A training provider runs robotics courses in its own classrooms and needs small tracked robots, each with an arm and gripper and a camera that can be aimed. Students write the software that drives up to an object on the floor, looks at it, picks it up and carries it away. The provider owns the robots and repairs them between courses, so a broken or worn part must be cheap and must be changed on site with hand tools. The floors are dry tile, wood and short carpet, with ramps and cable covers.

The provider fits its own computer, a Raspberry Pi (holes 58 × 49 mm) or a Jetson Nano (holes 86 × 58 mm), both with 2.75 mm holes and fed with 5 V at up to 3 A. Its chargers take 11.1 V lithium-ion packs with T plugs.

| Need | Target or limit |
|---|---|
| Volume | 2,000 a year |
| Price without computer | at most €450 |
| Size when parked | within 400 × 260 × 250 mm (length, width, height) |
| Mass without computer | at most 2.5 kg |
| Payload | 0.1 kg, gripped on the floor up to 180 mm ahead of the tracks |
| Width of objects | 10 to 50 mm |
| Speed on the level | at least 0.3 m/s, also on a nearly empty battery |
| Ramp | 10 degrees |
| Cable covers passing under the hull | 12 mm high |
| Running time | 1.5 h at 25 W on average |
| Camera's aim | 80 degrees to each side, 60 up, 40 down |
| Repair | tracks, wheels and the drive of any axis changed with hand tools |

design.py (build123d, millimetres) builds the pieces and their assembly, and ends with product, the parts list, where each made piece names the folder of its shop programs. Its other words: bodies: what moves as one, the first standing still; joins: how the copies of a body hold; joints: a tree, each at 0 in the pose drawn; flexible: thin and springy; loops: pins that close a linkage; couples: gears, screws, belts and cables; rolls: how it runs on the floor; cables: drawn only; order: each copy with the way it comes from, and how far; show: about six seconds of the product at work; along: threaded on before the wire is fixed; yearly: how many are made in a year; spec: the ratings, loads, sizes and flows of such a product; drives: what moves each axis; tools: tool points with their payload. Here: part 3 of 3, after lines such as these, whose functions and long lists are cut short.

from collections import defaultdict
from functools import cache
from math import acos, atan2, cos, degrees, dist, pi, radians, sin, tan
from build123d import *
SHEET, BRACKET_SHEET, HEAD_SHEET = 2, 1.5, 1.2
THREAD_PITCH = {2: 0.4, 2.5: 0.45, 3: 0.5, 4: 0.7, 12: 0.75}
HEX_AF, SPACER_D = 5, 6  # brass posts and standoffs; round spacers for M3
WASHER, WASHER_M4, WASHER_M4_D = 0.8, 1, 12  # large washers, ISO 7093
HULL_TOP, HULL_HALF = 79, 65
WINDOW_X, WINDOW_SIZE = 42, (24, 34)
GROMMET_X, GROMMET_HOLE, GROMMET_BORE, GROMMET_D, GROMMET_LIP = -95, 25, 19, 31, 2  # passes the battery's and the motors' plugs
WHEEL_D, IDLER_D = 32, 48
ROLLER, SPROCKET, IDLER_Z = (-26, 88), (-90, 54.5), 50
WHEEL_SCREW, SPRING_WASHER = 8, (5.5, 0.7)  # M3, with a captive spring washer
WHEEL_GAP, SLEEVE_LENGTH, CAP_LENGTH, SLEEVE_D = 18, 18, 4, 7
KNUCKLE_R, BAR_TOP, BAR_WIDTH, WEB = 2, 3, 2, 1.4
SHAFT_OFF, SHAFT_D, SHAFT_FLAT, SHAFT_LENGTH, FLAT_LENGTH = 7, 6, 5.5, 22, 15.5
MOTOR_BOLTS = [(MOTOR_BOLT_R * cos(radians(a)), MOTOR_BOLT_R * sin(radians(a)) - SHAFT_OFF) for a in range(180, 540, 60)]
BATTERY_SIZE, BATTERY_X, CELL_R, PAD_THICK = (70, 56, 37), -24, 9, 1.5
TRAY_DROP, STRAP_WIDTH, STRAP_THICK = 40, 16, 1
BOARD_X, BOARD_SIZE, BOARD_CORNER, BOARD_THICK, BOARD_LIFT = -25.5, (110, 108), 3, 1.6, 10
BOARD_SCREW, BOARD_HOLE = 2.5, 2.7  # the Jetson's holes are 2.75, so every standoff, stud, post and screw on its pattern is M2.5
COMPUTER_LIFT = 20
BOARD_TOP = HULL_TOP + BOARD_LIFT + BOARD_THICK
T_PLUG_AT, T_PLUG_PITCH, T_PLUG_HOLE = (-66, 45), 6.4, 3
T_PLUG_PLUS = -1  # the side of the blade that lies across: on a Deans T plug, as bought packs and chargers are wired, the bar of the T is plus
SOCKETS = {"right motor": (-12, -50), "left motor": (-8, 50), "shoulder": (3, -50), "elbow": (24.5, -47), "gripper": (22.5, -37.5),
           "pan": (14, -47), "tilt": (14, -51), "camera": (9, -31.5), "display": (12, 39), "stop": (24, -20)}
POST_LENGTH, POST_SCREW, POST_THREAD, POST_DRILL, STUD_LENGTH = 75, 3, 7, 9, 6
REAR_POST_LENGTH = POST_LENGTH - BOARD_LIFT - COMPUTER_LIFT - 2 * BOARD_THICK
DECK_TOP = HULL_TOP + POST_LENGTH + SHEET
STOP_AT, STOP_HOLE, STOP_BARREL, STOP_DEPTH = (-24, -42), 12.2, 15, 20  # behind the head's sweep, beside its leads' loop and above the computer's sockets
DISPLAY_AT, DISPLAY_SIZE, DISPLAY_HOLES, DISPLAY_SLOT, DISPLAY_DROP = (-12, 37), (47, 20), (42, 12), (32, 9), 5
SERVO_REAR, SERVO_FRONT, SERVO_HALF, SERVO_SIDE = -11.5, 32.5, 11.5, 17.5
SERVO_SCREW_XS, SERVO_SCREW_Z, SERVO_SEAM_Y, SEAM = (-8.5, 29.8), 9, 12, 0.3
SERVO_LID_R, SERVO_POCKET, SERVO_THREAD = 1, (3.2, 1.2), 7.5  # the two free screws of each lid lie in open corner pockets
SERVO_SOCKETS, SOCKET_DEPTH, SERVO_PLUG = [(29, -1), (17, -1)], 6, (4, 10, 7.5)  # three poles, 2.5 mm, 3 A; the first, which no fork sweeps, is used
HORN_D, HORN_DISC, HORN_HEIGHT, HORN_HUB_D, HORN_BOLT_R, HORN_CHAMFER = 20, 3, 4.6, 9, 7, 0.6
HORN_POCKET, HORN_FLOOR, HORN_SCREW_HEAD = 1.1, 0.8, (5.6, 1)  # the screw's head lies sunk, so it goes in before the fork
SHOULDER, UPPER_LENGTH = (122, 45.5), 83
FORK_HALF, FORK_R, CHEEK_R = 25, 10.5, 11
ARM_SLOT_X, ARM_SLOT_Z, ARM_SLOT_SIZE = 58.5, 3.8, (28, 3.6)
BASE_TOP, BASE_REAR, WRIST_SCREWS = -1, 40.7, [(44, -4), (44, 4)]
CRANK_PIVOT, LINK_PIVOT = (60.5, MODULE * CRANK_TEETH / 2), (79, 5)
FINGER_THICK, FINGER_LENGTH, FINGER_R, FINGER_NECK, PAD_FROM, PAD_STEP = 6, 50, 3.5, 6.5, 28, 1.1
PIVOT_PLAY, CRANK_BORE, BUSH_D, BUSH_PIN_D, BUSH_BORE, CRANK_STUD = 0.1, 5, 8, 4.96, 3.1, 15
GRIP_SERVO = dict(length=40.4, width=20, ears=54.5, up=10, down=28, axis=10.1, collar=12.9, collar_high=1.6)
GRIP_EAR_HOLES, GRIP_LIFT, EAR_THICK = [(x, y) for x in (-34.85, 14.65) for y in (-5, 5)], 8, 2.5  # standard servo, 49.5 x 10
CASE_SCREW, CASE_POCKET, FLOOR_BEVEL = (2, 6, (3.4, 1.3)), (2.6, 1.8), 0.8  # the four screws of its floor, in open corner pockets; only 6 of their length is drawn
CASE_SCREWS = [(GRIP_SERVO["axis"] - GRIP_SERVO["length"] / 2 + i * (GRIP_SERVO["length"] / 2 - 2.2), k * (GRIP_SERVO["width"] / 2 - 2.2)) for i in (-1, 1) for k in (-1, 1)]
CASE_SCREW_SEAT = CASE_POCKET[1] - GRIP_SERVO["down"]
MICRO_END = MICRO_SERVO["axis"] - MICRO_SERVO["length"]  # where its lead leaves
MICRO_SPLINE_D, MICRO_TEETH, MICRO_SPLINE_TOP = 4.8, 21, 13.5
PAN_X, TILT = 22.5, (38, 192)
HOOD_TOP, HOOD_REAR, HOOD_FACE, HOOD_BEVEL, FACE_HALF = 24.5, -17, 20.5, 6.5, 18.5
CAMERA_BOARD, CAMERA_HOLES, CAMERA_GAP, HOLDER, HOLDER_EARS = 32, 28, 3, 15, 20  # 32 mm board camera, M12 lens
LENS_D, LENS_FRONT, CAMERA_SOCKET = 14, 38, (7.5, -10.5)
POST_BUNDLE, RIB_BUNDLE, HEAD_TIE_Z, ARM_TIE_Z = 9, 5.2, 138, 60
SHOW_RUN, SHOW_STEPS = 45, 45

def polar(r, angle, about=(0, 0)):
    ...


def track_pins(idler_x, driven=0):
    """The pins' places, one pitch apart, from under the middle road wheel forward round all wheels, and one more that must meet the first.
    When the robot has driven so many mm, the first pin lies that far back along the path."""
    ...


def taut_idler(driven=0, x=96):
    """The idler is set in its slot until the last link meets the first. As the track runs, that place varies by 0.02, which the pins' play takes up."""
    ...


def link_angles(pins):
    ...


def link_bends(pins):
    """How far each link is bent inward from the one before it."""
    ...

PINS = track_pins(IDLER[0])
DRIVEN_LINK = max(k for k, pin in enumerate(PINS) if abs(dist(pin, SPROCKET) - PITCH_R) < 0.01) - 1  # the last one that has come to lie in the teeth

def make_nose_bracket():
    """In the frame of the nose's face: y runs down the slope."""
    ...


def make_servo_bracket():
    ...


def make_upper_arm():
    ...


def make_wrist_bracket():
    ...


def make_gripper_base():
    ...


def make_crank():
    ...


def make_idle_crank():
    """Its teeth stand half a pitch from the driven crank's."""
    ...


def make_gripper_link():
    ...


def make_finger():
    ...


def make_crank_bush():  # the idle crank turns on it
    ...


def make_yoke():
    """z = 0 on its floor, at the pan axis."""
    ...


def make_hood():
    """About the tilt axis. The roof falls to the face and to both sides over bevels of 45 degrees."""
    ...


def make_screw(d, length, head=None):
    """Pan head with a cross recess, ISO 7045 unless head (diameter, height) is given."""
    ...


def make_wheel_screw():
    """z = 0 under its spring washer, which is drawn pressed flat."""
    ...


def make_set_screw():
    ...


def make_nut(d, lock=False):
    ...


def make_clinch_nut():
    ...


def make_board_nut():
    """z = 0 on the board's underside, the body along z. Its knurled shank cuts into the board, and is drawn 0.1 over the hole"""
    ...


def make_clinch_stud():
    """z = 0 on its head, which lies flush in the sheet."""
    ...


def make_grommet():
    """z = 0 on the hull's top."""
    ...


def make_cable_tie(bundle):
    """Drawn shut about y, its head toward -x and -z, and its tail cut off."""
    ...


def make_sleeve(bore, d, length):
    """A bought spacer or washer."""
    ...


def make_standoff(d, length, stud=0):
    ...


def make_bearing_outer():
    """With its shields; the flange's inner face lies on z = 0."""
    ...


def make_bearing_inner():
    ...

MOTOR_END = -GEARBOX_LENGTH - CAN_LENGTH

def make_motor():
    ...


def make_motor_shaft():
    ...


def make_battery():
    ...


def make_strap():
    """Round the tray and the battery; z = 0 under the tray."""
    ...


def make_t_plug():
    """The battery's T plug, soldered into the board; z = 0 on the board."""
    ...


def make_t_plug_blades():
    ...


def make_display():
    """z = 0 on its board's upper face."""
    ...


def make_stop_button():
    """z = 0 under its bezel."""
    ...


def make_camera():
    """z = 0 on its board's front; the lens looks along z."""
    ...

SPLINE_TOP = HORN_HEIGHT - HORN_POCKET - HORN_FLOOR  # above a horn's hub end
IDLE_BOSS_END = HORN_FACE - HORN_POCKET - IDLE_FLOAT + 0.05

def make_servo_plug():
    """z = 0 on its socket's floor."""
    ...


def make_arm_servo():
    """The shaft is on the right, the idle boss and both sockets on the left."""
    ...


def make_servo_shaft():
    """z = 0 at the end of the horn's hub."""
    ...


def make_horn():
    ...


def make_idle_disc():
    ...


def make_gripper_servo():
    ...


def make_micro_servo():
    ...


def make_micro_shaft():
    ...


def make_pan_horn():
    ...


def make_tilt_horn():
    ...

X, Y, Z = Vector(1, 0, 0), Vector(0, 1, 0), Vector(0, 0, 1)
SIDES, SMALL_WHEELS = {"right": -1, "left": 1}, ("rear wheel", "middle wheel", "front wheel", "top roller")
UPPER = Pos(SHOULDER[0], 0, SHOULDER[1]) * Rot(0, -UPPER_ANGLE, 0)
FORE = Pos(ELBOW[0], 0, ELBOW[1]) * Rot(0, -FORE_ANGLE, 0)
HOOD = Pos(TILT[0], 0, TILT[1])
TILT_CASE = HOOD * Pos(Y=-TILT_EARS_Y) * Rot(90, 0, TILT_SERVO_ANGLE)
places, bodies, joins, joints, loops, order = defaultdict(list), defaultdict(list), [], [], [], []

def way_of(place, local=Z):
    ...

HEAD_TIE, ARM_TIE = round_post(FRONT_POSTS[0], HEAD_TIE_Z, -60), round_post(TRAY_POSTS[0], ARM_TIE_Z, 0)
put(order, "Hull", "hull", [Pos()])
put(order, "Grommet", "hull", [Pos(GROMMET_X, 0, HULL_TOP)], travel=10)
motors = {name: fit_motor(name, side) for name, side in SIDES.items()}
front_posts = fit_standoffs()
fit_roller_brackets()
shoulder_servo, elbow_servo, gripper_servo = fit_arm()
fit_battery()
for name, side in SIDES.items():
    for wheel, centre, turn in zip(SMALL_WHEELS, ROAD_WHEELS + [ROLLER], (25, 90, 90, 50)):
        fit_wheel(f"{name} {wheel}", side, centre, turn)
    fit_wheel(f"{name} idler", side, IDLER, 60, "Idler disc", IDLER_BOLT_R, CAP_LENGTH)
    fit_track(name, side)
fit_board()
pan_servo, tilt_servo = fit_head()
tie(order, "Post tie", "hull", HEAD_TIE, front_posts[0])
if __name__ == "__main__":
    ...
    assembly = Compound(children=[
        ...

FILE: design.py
        *[place * make_nose_bracket() for place in places["Nose bracket"]],  # Nose bracket
        *[place * make_servo_bracket() for place in places["Servo bracket"]],  # Servo bracket
        *[place * make_upper_arm() for place in places["Upper arm"]],  # Upper arm

        *[place * make_wrist_bracket() for place in places["Wrist bracket"]],  # Wrist bracket
        *[place * make_gripper_base() for place in places["Gripper base"]],  # Gripper base
        *[place * make_crank() for place in places["Crank"]],  # Crank
        *[place * make_idle_crank() for place in places["Idle crank"]],  # Idle crank
        *[place * make_gripper_link() for place in places["Gripper link"]],  # Gripper link
        *[place * make_finger() for place in places["Finger"]],  # Finger
        *[place * make_crank_bush() for place in places["Crank bush"]],  # Crank bush
        *[place * make_yoke() for place in places["Yoke"]],  # Yoke
        *[place * make_hood() for place in places["Hood"]],  # Hood
        *[place * make_motor() for place in places["Gear motor"]],  # Gear motor
        *[place * make_motor_shaft() for place in places["Gear motor shaft"]],  # Gear motor shaft
        *[place * make_arm_servo() for place in places["Arm servo"]],  # Arm servo
        *[place * make_servo_shaft() for place in places["Arm servo shaft"]],  # Arm servo shaft
        *[place * make_gripper_servo() for place in places["Gripper servo"]],  # Gripper servo
        *[place * make_servo_shaft() for place in places["Gripper servo shaft"]],  # Gripper servo shaft
        *[place * make_horn() for place in places["Servo horn"]],  # Servo horn
        *[place * make_idle_disc() for place in places["Idle disc"]],  # Idle disc
        *[place * make_servo_plug() for place in places["Servo plug"]],  # Servo plug
        *[place * make_micro_servo() for place in places["Micro servo"]],  # Micro servo
        *[place * make_micro_shaft() for place in places["Micro servo shaft"]],  # Micro servo shaft
        *[place * make_pan_horn() for place in places["Pan horn"]],  # Pan horn
        *[place * make_tilt_horn() for place in places["Tilt horn"]],  # Tilt horn
        *[place * make_camera() for place in places["Camera"]],  # Camera
        *[place * make_display() for place in places["Display"]],  # Display
        *[place * make_stop_button() for place in places["Stop button"]],  # Stop button
        *[place * make_nut(12) for place in places["Stop button nut"]],  # Stop button nut
        *[place * make_battery() for place in places["Battery"]],  # Battery
        *[place * make_strap() for place in places["Battery strap"]],  # Battery strap
        *[place * make_grommet() for place in places["Grommet"]],  # Grommet
        *[place * make_cable_tie(POST_BUNDLE) for place in places["Post tie"]],  # Post tie
        *[place * make_cable_tie(RIB_BUNDLE) for place in places["Rib tie"]],  # Rib tie
        *[place * make_t_plug() for place in places["T plug"]],  # T plug
        *[place * make_t_plug_blades() for place in places["T plug blades"]],  # T plug blades
        *[place * make_bearing_outer() for place in places["Bearing outer ring"]],  # Bearing outer ring
        *[place * make_bearing_inner() for place in places["Bearing inner ring"]],  # Bearing inner ring
        *[place * make_standoff(3, WHEEL_GAP) for place in places["Wheel spacer"]],  # Wheel spacer
        *[place * make_standoff(3, GRIP_LIFT) for place in places["Standoff M3x8"]],  # Standoff M3x8
        *[place * make_standoff(BOARD_SCREW, BOARD_LIFT) for place in places["Standoff M2.5x10"]],  # Standoff M2.5x10
        *[place * make_standoff(BOARD_SCREW, BOARD_LIFT, STUD_LENGTH) for place in places["Standoff M2.5x10 with stud"]],  # Standoff M2.5x10 with stud
        *[place * make_standoff(BOARD_SCREW, COMPUTER_LIFT, STUD_LENGTH) for place in places["Standoff M2.5x20 with stud"]],  # Standoff M2.5x20 with stud
        *[place * make_sleeve(BOARD_HOLE, HEX_AF, BOARD_THICK) for place in places["Post shim"]],  # Post shim
        *[place * make_standoff(3, TRAY_DROP) for place in places["Standoff M3x40"]],  # Standoff M3x40
        *[place * make_standoff(2, DISPLAY_DROP) for place in places["Standoff M2x5"]],  # Standoff M2x5
        *[place * make_sleeve(3.2, SPACER_D, 6) for place in places["Spacer M3x6"]],  # Spacer M3x6
        *[place * make_sleeve(3.2, SPACER_D, 8) for place in places["Spacer M3x8"]],  # Spacer M3x8
        *[place * make_sleeve(2.2, 4, 3) for place in places["Spacer M2x3"]],  # Spacer M2x3
        *[place * make_sleeve(2.2, 4, 4) for place in places["Spacer M2x4"]],  # Spacer M2x4
        *[place * make_screw(4, 50, (7, 2.6)) for place in places["Axle screw"]],  # Axle screw
        *[place * make_screw(4, 55, (7, 2.6)) for place in places["Idler axle screw"]],  # Idler axle screw
        *[place * make_wheel_screw() for place in places["Wheel screw"]],  # Wheel screw
        *[place * make_screw(*CASE_SCREW) for place in places["Gripper servo screw"]],  # Gripper servo screw
        *[place * make_screw(2, 4) for place in places["Screw M2x4"]],  # Screw M2x4
        *[place * make_screw(2, 5) for place in places["Screw M2x5"]],  # Screw M2x5
        *[place * make_screw(2, 8) for place in places["Screw M2x8"]],  # Screw M2x8
        *[place * make_screw(2, 10) for place in places["Screw M2x10"]],  # Screw M2x10
        *[place * make_screw(2.5, 5, HORN_SCREW_HEAD) for place in places["Horn screw"]],  # Horn screw
        *[place * make_screw(2.5, 6) for place in places["Screw M2.5x6"]],  # Screw M2.5x6
        *[place * make_screw(3, 5) for place in places["Screw M3x5"]],  # Screw M3x5
        *[place * make_screw(3, 6) for place in places["Screw M3x6"]],  # Screw M3x6
        *[place * make_screw(3, 10) for place in places["Screw M3x10"]],  # Screw M3x10
        *[place * make_screw(3, 14) for place in places["Screw M3x14"]],  # Screw M3x14
        *[place * make_screw(3, 16) for place in places["Screw M3x16"]],  # Screw M3x16
        *[place * make_screw(4, 10) for place in places["Screw M4x10"]],  # Screw M4x10
        *[place * make_set_screw() for place in places["Set screw"]],  # Set screw
        *[place * make_nut(2) for place in places["Nut M2"]],  # Nut M2
        *[place * make_nut(3, True) for place in places["Lock nut M3"]],  # Lock nut M3
        *[place * make_nut(4, True) for place in places["Lock nut M4"]],  # Lock nut M4
        *[place * make_clinch_nut() for place in places["Clinch nut M3"]],  # Clinch nut M3
        *[place * make_clinch_stud() for place in places["Clinch stud M3"]],  # Clinch stud M3
        *[place * make_board_nut() for place in places["Board nut M2.5"]],  # Board nut M2.5
        *[place * make_sleeve(4.3, WASHER_M4_D, WASHER_M4) for place in places["Large washer M4"]],  # Large washer M4
        *[place * make_sleeve(3.2, 9, WASHER) for place in places["Large washer M3"]],  # Large washer M3
    ])


def lead(d, finish, leaves, enters, **points):
    """A cable through the points of each body in turn; it leaves its first plug and enters its last in the ways given."""
    stops = [(body.replace("_", " "), Vector(point)) for body, spots in points.items() for point in spots]
    ways = [Vector(leaves), *[(b - a).normalized() + (c - b).normalized() for (_, a), (_, b), (_, c) in zip(stops, stops[1:], stops[2:])], Vector(enters)]
    return {"d": d, "finish": finish, "through": [[body, list(point), list(way.normalized())] for (body, point), way in zip(stops, ways)]}


def on(frame, *points):
    return [(frame * Pos(point)).position for point in points]


def plugged(socket, high=6):
    """The mouth of one of the board's sockets."""
    return (*SOCKETS[socket], BOARD_TOP + high)


def battery_lead(side, colour):  # the pair ends in a T socket that covers the plug's blades, and is left off here
    rear, y = BATTERY_X - BATTERY_SIZE[0] / 2, side * 1.5
    blade = (T_PLUG_AT[0], T_PLUG_AT[1] + side * T_PLUG_PITCH / 2, BOARD_TOP + 19)
    way = [(rear, y, 68), (-82, y, 69), (GROMMET_X, y + 1, HULL_TOP), (GROMMET_X + 2, y + 20, 97), (-87, blade[1] - 3, 113), (-74, blade[1], 120), blade]
    return lead(2.4, colour, -X, -Z, hull=way)


def motor_lead(name, side):
    x, y = SOCKETS[f"{name} motor"]
    way = [(SPROCKET[0] + 13.5, HULL_HALF - SHEET + MOTOR_END - 5.5, SPROCKET[1] - SHAFT_OFF), (-69, 8, 57), (-75, 6, 67), (-88, 5.5, 72), (GROMMET_X + 4.5, 5.5, HULL_TOP),
           (-83, 7, 84), (-45, 22, 83), (-8, 43, 83), (-4, 53, 83.5), (-5, 60, 88), (x, 61, 98), (x, abs(y) + 5.5, 103.5)]
    return lead(1.2, RIBBON, X, -Z, hull=[*[(u, side * v, w) for u, v, w in way], plugged(f"{name} motor")])


def through(tie_place, aside=0):
    """Down through a post's tie, beside its head."""
    x, z = polar(POST_BUNDLE / 2 - 1.5, 225 + aside)
    return on(tie_place, (x, 2, z), (x, -3, z))


def servo_lead(leaves, **points):
    """Ground, 5 V and signal side by side, down to one of the board's headers."""
    return [lead(1, finish, leaves, -Z, **{body: [Vector(point) + Vector(k, k, 0) * 0.7 for point in spots] for body, spots in points.items()})
            for k, finish in enumerate(("brown rubber", "red rubber", "orange rubber"), -1)]


def arm_lead(socket, k, leaves, **beyond):
    """One servo's own flat lead, the k-th of three side by side: down the front window, out under the nose and over the shoulder's axis."""
    step = k * ARM_LEAD
    way = [plugged(socket, 7), *leaves, (32 + step / 2, -43 - step, 101 - step), (43 + step, -36, 95), (WINDOW_X + 1 + step, -18, 89), (WINDOW_X - 6 + step, -8, HULL_TOP - 1), (26 + step / 2, step - 1, 71),
           *through(ARM_TIE, 33 * k), (30, 4 + step, 44), (88, 28 + step, 32), (SHOULDER[0] - 6, 35 + step, SHOULDER[1] - 9), (SHOULDER[0], 35 + step, SHOULDER[1])]
    return lead(ARM_LEAD, RIBBON, Z, -Y, hull=way, **beyond)


def along_rib(k):
    """Up the upper arm, through its tie, and over the elbow's axis."""
    z = k * (ARM_LEAD + 0.1) / 2
    return on(UPPER, (16, 36, z + 3), (34, 33, z + 3), (45, 27.5, z), *[(ARM_SLOT_X + i * 4, FORK_HALF + ARM_LEAD / 2 + 0.1, z) for i in (-1, 1)],
              (UPPER_LENGTH - 10, 30 + z, z + 3), (UPPER_LENGTH, 34 + z, z))


RIBBON, ARM_LEAD = "black rubber", 1.6
PLUG_X, PLUG_Z = SERVO_SOCKETS[0]
TO_PLUG = [(PLUG_X - 15, 32, PLUG_Z - 3), (PLUG_X - 4, 28, PLUG_Z), (PLUG_X, SERVO_SIDE - SOCKET_DEPTH + SERVO_PLUG[2], PLUG_Z)]
CABLES = [  # the arm's leads cross shoulder and elbow on their axes, and a loop under the deck pays out 25 mm as the head pans
    battery_lead(T_PLUG_PLUS, "red rubber"), battery_lead(-T_PLUG_PLUS, RIBBON),
    *[motor_lead(name, side) for name, side in SIDES.items()],
    arm_lead("shoulder", -1, [(8, -46, 105), (20, -42, 106)], upper_arm=on(UPPER, *TO_PLUG)),
    arm_lead("elbow", 1, [(27, -47, 103)], upper_arm=along_rib(-1), forearm=on(FORE, *TO_PLUG)),
    arm_lead("gripper", 0, [(26, -40, 103)], upper_arm=along_rib(1),
             forearm=on(FORE, (16, 36, 4), (36, 34, 11), (50, 34, 24), (CRANK_PIVOT[0] - 2, 32, 32), (CRANK_PIVOT[0], CRANK_PIVOT[1] + GRIP_SERVO["axis"], 33))),
    *servo_lead(-Y, hull=[(PAN_X, MICRO_END, DECK_TOP - 13), (27, -23, 142), (39, -24, 134), (44, -33, 121), (39, -47, 111), (22, -49, 108), plugged("pan", 8.5)]),
    *servo_lead(way_of(TILT_CASE, -X), yoke=[*on(TILT_CASE, (MICRO_END, 0, -13)), (22, 4, 175), (12, 2, 176)],
                hull=[(-4, -4, 168), (-9, -8, DECK_TOP - 1), (-17, -15, 147), (-12, -33, 147), (10, -39, 150), (30, -40, 149), *through(HEAD_TIE, -20),
                      (37, -42, 122), (34, -52, 113), (21, -53, 109), plugged("tilt", 8.5)]),
    lead(1.4, RIBBON, -X, -Z,
         hood=on(HOOD, (HOOD_FACE - HEAD_SHEET - CAMERA_GAP - BOARD_THICK - 3, *CAMERA_SOCKET)), yoke=[(32, 10, 184), (12, 7, 179)],
         hull=[(-5, 1, 169), (-10, -4, DECK_TOP - 1), (-21, -13, 146), (-13, -29, 145), (10, -35, 150), (33, -38, 151.5), *through(HEAD_TIE, 30),
               (40, -37, 116), (33, -39, 108), (16, -35, 106), plugged("camera")]),
    lead(1.2, RIBBON, -Z, -Z,
         hull=[(DISPLAY_AT[0] + 10, DISPLAY_AT[1], DECK_TOP - SHEET - DISPLAY_DROP - BOARD_THICK - 4.5), (3, 39, 133), (12, 40, 120), plugged("display")]),
    lead(1.2, RIBBON, -Z, -Z,
         hull=[(*STOP_AT, DECK_TOP - STOP_BARREL), (-18, -42.5, 134), (0, -43, 133), (20, -41, 133), (28.5, -33, 125), (32, -23, 112), (28, -20.5, 104), plugged("stop")]),
]

WHITE, BLACK, CLEAR, NYLON = "#e9e8dc paint", "#232325 anodised", "#dcdcd4 anodised", "white plastic"
ALUMINIUM, BAR, BRASS = "aluminium 5052-H32", "aluminium 6061-T6", "brass C360"


def made(folder, material, finish, threads=()):
    return {"folder": folder, "material": material, "finish": finish, **({"threads": list(threads)} if threads else {})}


def bought(name, material, finish, grams=None, threads=()):
    return {"bought": name, "material": material, "finish": finish, **({"grams": grams} if grams else {}), **({"threads": list(threads)} if threads else {})}


def thread(d, start, end, male=False):
    return {"male": male, "d": d, "pitch": THREAD_PITCH[d], "from": list(start), "to": list(end)}


def standoff(d, length, finish="brass"):
    return bought(f"hexagon standoff M{d} x {length}, female-female, {finish}", "brass", finish, threads=[thread(d, (0, 0, z), (0, 0, length / 2)) for z in (0, length)])


def spacer(d, length, outside):
    return bought(f"round spacer M{d} x {length}, outside {outside}, nylon", "PA6", NYLON)


@cache
def driven(run):
    """The robot's travel, the turns of the sprockets and of all free wheels, and the bend of every link, when the tracks have run so many mm."""
    pins = track_pins(taut_idler(run), run)
    rims = {"idler": pi * (IDLER_D + 2 * KNUCKLE_R), **dict.fromkeys(SMALL_WHEELS, pi * (WHEEL_D + 2 * KNUCKLE_R))}
    turns = {wheel: 360 * run / rim for wheel, rim in rims.items()}
    turns.update({f"tread {k + 1}": now - drawn for k, (drawn, now) in enumerate(zip(link_bends(PINS), link_bends(pins)))})
    turns["track"] = turns[f"tread {DRIVEN_LINK + 1}"] = (link_angles(PINS)[DRIVEN_LINK] - link_angles(pins)[DRIVEN_LINK] + 90) % 360 - 90
    return {"roll": round(run, 3), **{f"{name} {joint}": round(turn, 3) + 0.0 for name in SIDES for joint, turn in turns.items()}}


def drive(start, end, seconds):
    poses = [driven(start + (end - start) * k / SHOW_STEPS) for k in range(SHOW_STEPS + 1)]
    return [{"move": {joint: value for joint, value in now.items() if value != before[joint]}, "seconds": round(seconds / SHOW_STEPS, 4), "steady": True}
            for before, now in zip(poses, poses[1:])]


def long_screw(length):
    return bought(f"pan head screw JIS B 1111 M4 x {length}, class 8.8", "steel", "zinc steel", threads=[thread(4, (0, 0, 0), (0, 0, -length), True)])


MOTOR = "gear motor 520, 37 mm spur gearbox 56:1, 12 V, 205 rpm, 0.8 N m and 2 A at stall, with Hall encoder"
ARM_SERVO = "serial bus servo 7.4 V, 1.5 N m and 2 A at stall, metal gears, 44 x 23 x 35"
GRIPPER_SERVO = "serial bus servo 7.4 V, 0.6 N m and 1 A at stall, standard case with ears"
MICRO = "hobby servo micro 9 g, 5 V, 0.18 N m and 0.7 A at stall"
BEARING = "flanged ball bearing MF84ZZ, 4 x 8 x 3"
T_PLUG = "T plug, male, 2 poles, 25 A, for circuit boards"
HORN_THREADS = [thread(3, (*polar(HORN_BOLT_R, a), HORN_HEIGHT), (*polar(HORN_BOLT_R, a), HORN_HEIGHT - HORN_DISC)) for a in range(0, 360, 90)]
SHAFT_THREAD = [thread(2.5, (0, 0, SPLINE_TOP), (0, 0, SPLINE_TOP - 6))]
post_threads = lambda length, d: [thread(d, (0, 0, 0), (0, 0, POST_THREAD)), thread(d, (0, 0, length), (0, 0, length - POST_THREAD))]

product = {
    "name": "Tracked robot with arm and pan-tilt camera",
    "yearly": 2000,
    "pieces": {
        "Hull": made("hull", ALUMINIUM, WHITE),
        "Roller bracket": made("roller_bracket", ALUMINIUM, WHITE),
        "Battery tray": made("battery_tray", ALUMINIUM, WHITE),
        "Battery pad": made("battery_pad", "foam", "black foam"),
        "Battery buffer": made("battery_buffer", "foam", "black foam"),
        "Wheel disc": made("wheel_disc", ALUMINIUM, WHITE),
        "Idler disc": made("idler_disc", ALUMINIUM, WHITE),
        "Bearing tube": made("bearing_tube", "free-cutting steel 11SMnPb30", "zinc steel"),
        "Axle sleeve": made("axle_sleeve", BAR, CLEAR),
        "Idler sleeve": made("idler_sleeve", BAR, CLEAR),
        "Idler foot": made("idler_foot", BAR, CLEAR),
        "Track link": made("track_link", "acetal (POM)", "#242426 plastic"),
        "Track pin": made("track_pin", "cold-heading steel C10C", "zinc steel"),
        "Sprocket half": made("sprocket_half", "PA6", "#3f7384 plastic"),
        "Coupling": made("coupling", BRASS, "brass"),
        "Expansion board": made("expansion_board", "FR4", "#2c2c2e plastic"),
        "Front post": made("front_post", BRASS, "brass", post_threads(POST_LENGTH, POST_SCREW)),
        "Rear post": made("rear_post", BRASS, "brass", post_threads(REAR_POST_LENGTH, BOARD_SCREW)),
        "Deck": made("deck", ALUMINIUM, WHITE),
        "Nose bracket": made("nose_bracket", ALUMINIUM, WHITE),
        "Servo bracket": made("servo_bracket", ALUMINIUM, WHITE),
        "Upper arm": made("upper_arm", ALUMINIUM, WHITE),
        "Wrist bracket": made("wrist_bracket", ALUMINIUM, BLACK),
        "Gripper base": made("gripper_base", ALUMINIUM, BLACK),
        "Crank": made("crank", ALUMINIUM, BLACK),
        "Idle crank": made("idle_crank", ALUMINIUM, BLACK),
        "Gripper link": made("gripper_link", ALUMINIUM, BLACK),
        "Finger": made("finger", ALUMINIUM, BLACK),
        "Crank bush": made("crank_bush", BRASS, "brass"),
        "Yoke": made("yoke", ALUMINIUM, BLACK),
        "Hood": made("hood", ALUMINIUM, BLACK),
        "Gear motor": bought(MOTOR, "steel", "zinc steel", 150, [thread(3, (x, y, 0), (x, y, -4)) for x, y in MOTOR_BOLTS]),
        "Gear motor shaft": bought(MOTOR, "steel", "steel", 7),
        "Arm servo": bought(ARM_SERVO, "PA6-GF30", "black plastic", 49, [thread(2, (x, side * (SERVO_SIDE - SERVO_POCKET[1] * (z < 0)), z), (x, side * (SERVO_SIDE - SERVO_THREAD), z))
                                                                         for x in SERVO_SCREW_XS for z in (-SERVO_SCREW_Z, SERVO_SCREW_Z) for side in (-1, 1)]
                            + [thread(2.5, (0, IDLE_BOSS_END, 0), (0, IDLE_BOSS_END - 6, 0))]),
        "Arm servo shaft": bought(ARM_SERVO, "steel", "steel", 2, SHAFT_THREAD),
        "Gripper servo": bought(GRIPPER_SERVO, "PA6-GF30", "#38383a plastic", 48, [thread(2, (x, y, CASE_SCREW_SEAT), (x, y, CASE_SCREW_SEAT + CASE_SCREW[1] + 1)) for x, y in CASE_SCREWS]),
        "Gripper servo screw": bought("case screw M2 of a standard servo, head 3.4 x 1.3", "steel", "zinc steel", threads=[thread(2, (0, 0, 0), (0, 0, -CASE_SCREW[1]), True)]),
        "Gripper servo shaft": bought(GRIPPER_SERVO, "steel", "steel", 2, SHAFT_THREAD),
        "Servo horn": bought("round servo horn 20 mm, 25 teeth, aluminium", "aluminium", "aluminium", threads=HORN_THREADS),
        "Idle disc": bought("idle disc 20 mm for a bus servo, aluminium", "aluminium", "aluminium", threads=HORN_THREADS),
        "Servo plug": bought("crimp plug of a servo lead, 3 poles, 2.5 mm, 3 A, keyed", "PA66", NYLON, 0.3),
        "Micro servo": bought(MICRO, "PA6-GF30", "black plastic", 8.3),
        "Micro servo shaft": bought(MICRO, "brass", "brass", 0.7, [thread(2, (0, 0, MICRO_SPLINE_TOP), (0, 0, MICRO_SPLINE_TOP - 4))]),
        "Pan horn": bought("cross horn for a micro servo, 21 teeth", "acetal (POM)", NYLON),
        "Tilt horn": bought("single horn for a micro servo, 21 teeth", "acetal (POM)", NYLON),
        "Camera": bought("USB board camera 2 MP with M12 lens, 5 V 1 W", "ABS", "black plastic", 14),
        "Display": bought("OLED display module 0.91 inch, I2C, 3.3 V", "FR4", "black plastic", 4),
        "Stop button": bought("push button for a 12 mm hole, red, momentary, normally closed, with solder tags", "PA6", "#e01414 plastic", 5,
                              [thread(12, (0, 0, 0), (0, 0, -STOP_BARREL), True)]),
        "Stop button nut": bought("hexagon nut M12 x 0.75, 14 across flats, 2 thick", "steel", "zinc steel", threads=[thread(12, (0, 0, 0), (0, 0, 2))]),
        "Battery": bought("lithium-ion battery pack 3S2P 18650, 11.1 V 4400 mAh, 15 A cells, with 15 A protection board and thermistor", "PVC", "#1458c8 plastic", 285),
        "Battery strap": bought("hook-and-loop strap 16 x 220", "fabric", "black fabric", 2),
        "Grommet": {**bought("rubber grommet for a 25 mm hole, 25 x 19, 2 mm panel", "rubber", "black rubber", 3), "flexible": True},
        "Post tie": bought("cable tie 2.5 x 100, nylon, 80 N", "PA66", "black plastic", 0.3),
        "Rib tie": bought(f"nylon cable tie 2.5 wide, drawn shut to {RIB_BUNDLE} across", "PA66", "black plastic", 0.2),
        "T plug": bought(T_PLUG, "PA6", "#e01414 plastic", 1.5),
        "T plug blades": bought(T_PLUG, "brass", "gold", 0.7),
        "Bearing outer ring": bought(BEARING, "bearing steel 100Cr6", "steel"),
        "Bearing inner ring": bought(BEARING, "bearing steel 100Cr6", "steel"),
        "Wheel spacer": standoff(3, WHEEL_GAP),
        "Standoff M3x8": standoff(3, GRIP_LIFT, "nickel"),
        "Standoff M2.5x10": standoff(BOARD_SCREW, BOARD_LIFT),
        "Standoff M3x40": standoff(3, TRAY_DROP),
        "Standoff M2x5": standoff(2, DISPLAY_DROP),
        **{f"Standoff M2.5x{length} with stud": bought(f"male-female hexagon standoff M2.5 x {length} + {STUD_LENGTH}, brass", "brass", "brass",
                                                       threads=[thread(BOARD_SCREW, (0, 0, 0), (0, 0, 6)), thread(BOARD_SCREW, (0, 0, length), (0, 0, length + STUD_LENGTH), True)])
           for length in (BOARD_LIFT, COMPUTER_LIFT)},
        "Post shim": bought("brass round spacer M2.5 x 1.6, plain, outside 5", "brass", "brass"),
        "Spacer M3x8": bought("aluminium round spacer M3 x 8, plain, outside 6", "aluminium", "aluminium"),
        "Spacer M3x6": spacer(3, 6, SPACER_D),
        **{f"Spacer M2x{length}": spacer(2, length, 4) for length in (3, 4)},
        "Axle screw": long_screw(50),
        "Idler axle screw": long_screw(55),
        "Wheel screw": bought(f"pan head screw JIS B 1188 M3 x {WHEEL_SCREW} with captive spring washer", "steel", "zinc steel",
                              threads=[thread(3, (0, 0, 0), (0, 0, SPRING_WASHER[1] - WHEEL_SCREW), True)]),
        "Horn screw": bought("wafer head screw M2.5 x 5, head 5.6 x 1", "steel", "zinc steel", threads=[thread(2.5, (0, 0, 0), (0, 0, -5), True)]),
        **{name: {"bought": "ISO7045 " + name.split()[1]} for name in places if name.startswith("Screw")},
        "Set screw": {"bought": "ISO4026 M3x4"},
        "Nut M2": {"bought": "ISO4032 M2"},
        "Lock nut M3": {"bought": "ISO10511 M3"},
        "Lock nut M4": {"bought": "ISO10511 M4"},
        "Clinch nut M3": {"bought": "CLINCH M3"},
        "Clinch stud M3": {"bought": f"STUD M3x{CRANK_STUD}"},
        "Board nut M2.5": bought("knurled broaching nut M2.5 for circuit boards", "steel", "zinc steel", threads=[thread(2.5, (0, 0, -1.5), (0, 0, 1.5))]),
        "Large washer M4": bought("large washer ISO 7093 M4", "steel", "zinc steel"),
        "Large washer M3": bought("large washer ISO 7093 M3", "steel", "zinc steel"),
    },
    "bodies": bodies,
    "joins": joins,
    "joints": joints,
    "loops": loops,
    "couples": [{"follows": "right crank", "drive": "gripper", "ratio": -1, "between": ["Idle crank-1", "Crank-1"]}],
    "drives": [
        *[{"joint": f"{name} track", "by": motor, "rated": 0.3, "peak": 0.8, "speed": 1230} for name, motor in motors.items()],
        {"joint": "shoulder", "by": shoulder_servo, "rated": 0.5, "peak": 1.5, "speed": 350},
        {"joint": "elbow", "by": elbow_servo, "rated": 0.5, "peak": 1.5, "speed": 350},
        {"joint": "gripper", "by": gripper_servo, "rated": 0.2, "peak": 0.6, "speed": 300},
        {"joint": "pan", "by": pan_servo, "rated": 0.06, "peak": 0.18, "speed": 550},
        {"joint": "tilt", "by": tilt_servo, "rated": 0.06, "peak": 0.18, "speed": 550},
    ],
    "tools": [{"on": "Gripper base-1", "at": list((FORE * Pos(130, 0, BASE_TOP - FINGER_THICK / 2)).position), "payload_kg": 0.1}],
    # Rails. The battery's 11.1 V (12.6 full, 9.6 empty; 15 A) comes by two 16 AWG leads and the T plug through a 12 A fuse, a transistor
    # (40 V, 5 milliohms) that blocks a reversed pack, and the main switch's transistor, which cuts every drive. The main switch latches that one on
    # through the stop button's closed contact; once broken, the latch stays off until the main switch is turned off and on.
    # There is no brake or fan. With every motor stalled and
    # the computer at full load it gives 10.3 A, and 11.3 A when empty.
    #   11.1 V, 2 x 2 A: a transistor bridge for each gear motor, its four gates driven apart with dead time; a shunt and a comparator chop
    #       its current at 2 A; a six-wire ribbon on 2 A plugs, which also carries the encoder's 3.3 V and two channels
    #   7.4 V, 5 A, step-down: shoulder 2 A, elbow 2 A and gripper 1 A at stall; each has its own resettable fuse, 3 A plug and
    #       three-wire 22 AWG lead, and their data wires meet on the board at the controller's serial port
    #   5 V, 5 A, step-down: pan and tilt servos (0.7 A each; three wires, timer outputs), camera (0.2 A; four wires, USB), the 3.3 V rail,
    #       and, through an ideal diode, the 40-pin header of the user's computer (3 A), which is sold apart and not fitted. On its own adapter
    #       the computer feeds nothing back. The camera's data go on to it from the USB socket in the board's front edge
    #   3.3 V, 0.3 A, linear: controller, inertial sensor, buzzer, encoders and display (four wires, I2C)
    "cables": CABLES,
    "order": order,
    "rolls": {"along": [1, 0, 0], "wheels": []},  # it runs on its tracks' links: no wheel touches the floor
    "show": [
        *drive(0, SHOW_RUN, 0.9),
        {"move": {"shoulder": 95, "elbow": -88, "gripper": 55, "tilt": 35}, "seconds": 1.1},
        {"move": {"gripper": -19}, "seconds": 0.5},
        {"move": {"shoulder": 35, "elbow": -85, "tilt": -25, "pan": 60}, "seconds": 1},
        *drive(SHOW_RUN, 0, 0.9),
        {"move": {"pan": -60, "gripper": 40}, "seconds": 0.8},
        {"move": {"shoulder": 0, "elbow": 0, "gripper": 0, "pan": 0, "tilt": 0}, "seconds": 0.8},
    ],
    "spec": {"volts": 11.1, "watts": 25, "run_hours": 1.5,
             "loads": [{"joint": joint, "newton_metres": stall} for joint, stall in (("shoulder", 1.5), ("elbow", 1.5), ("gripper", 0.6), ("right track", 0.8), ("left track", 0.8))],
             "grams": 1900},
}
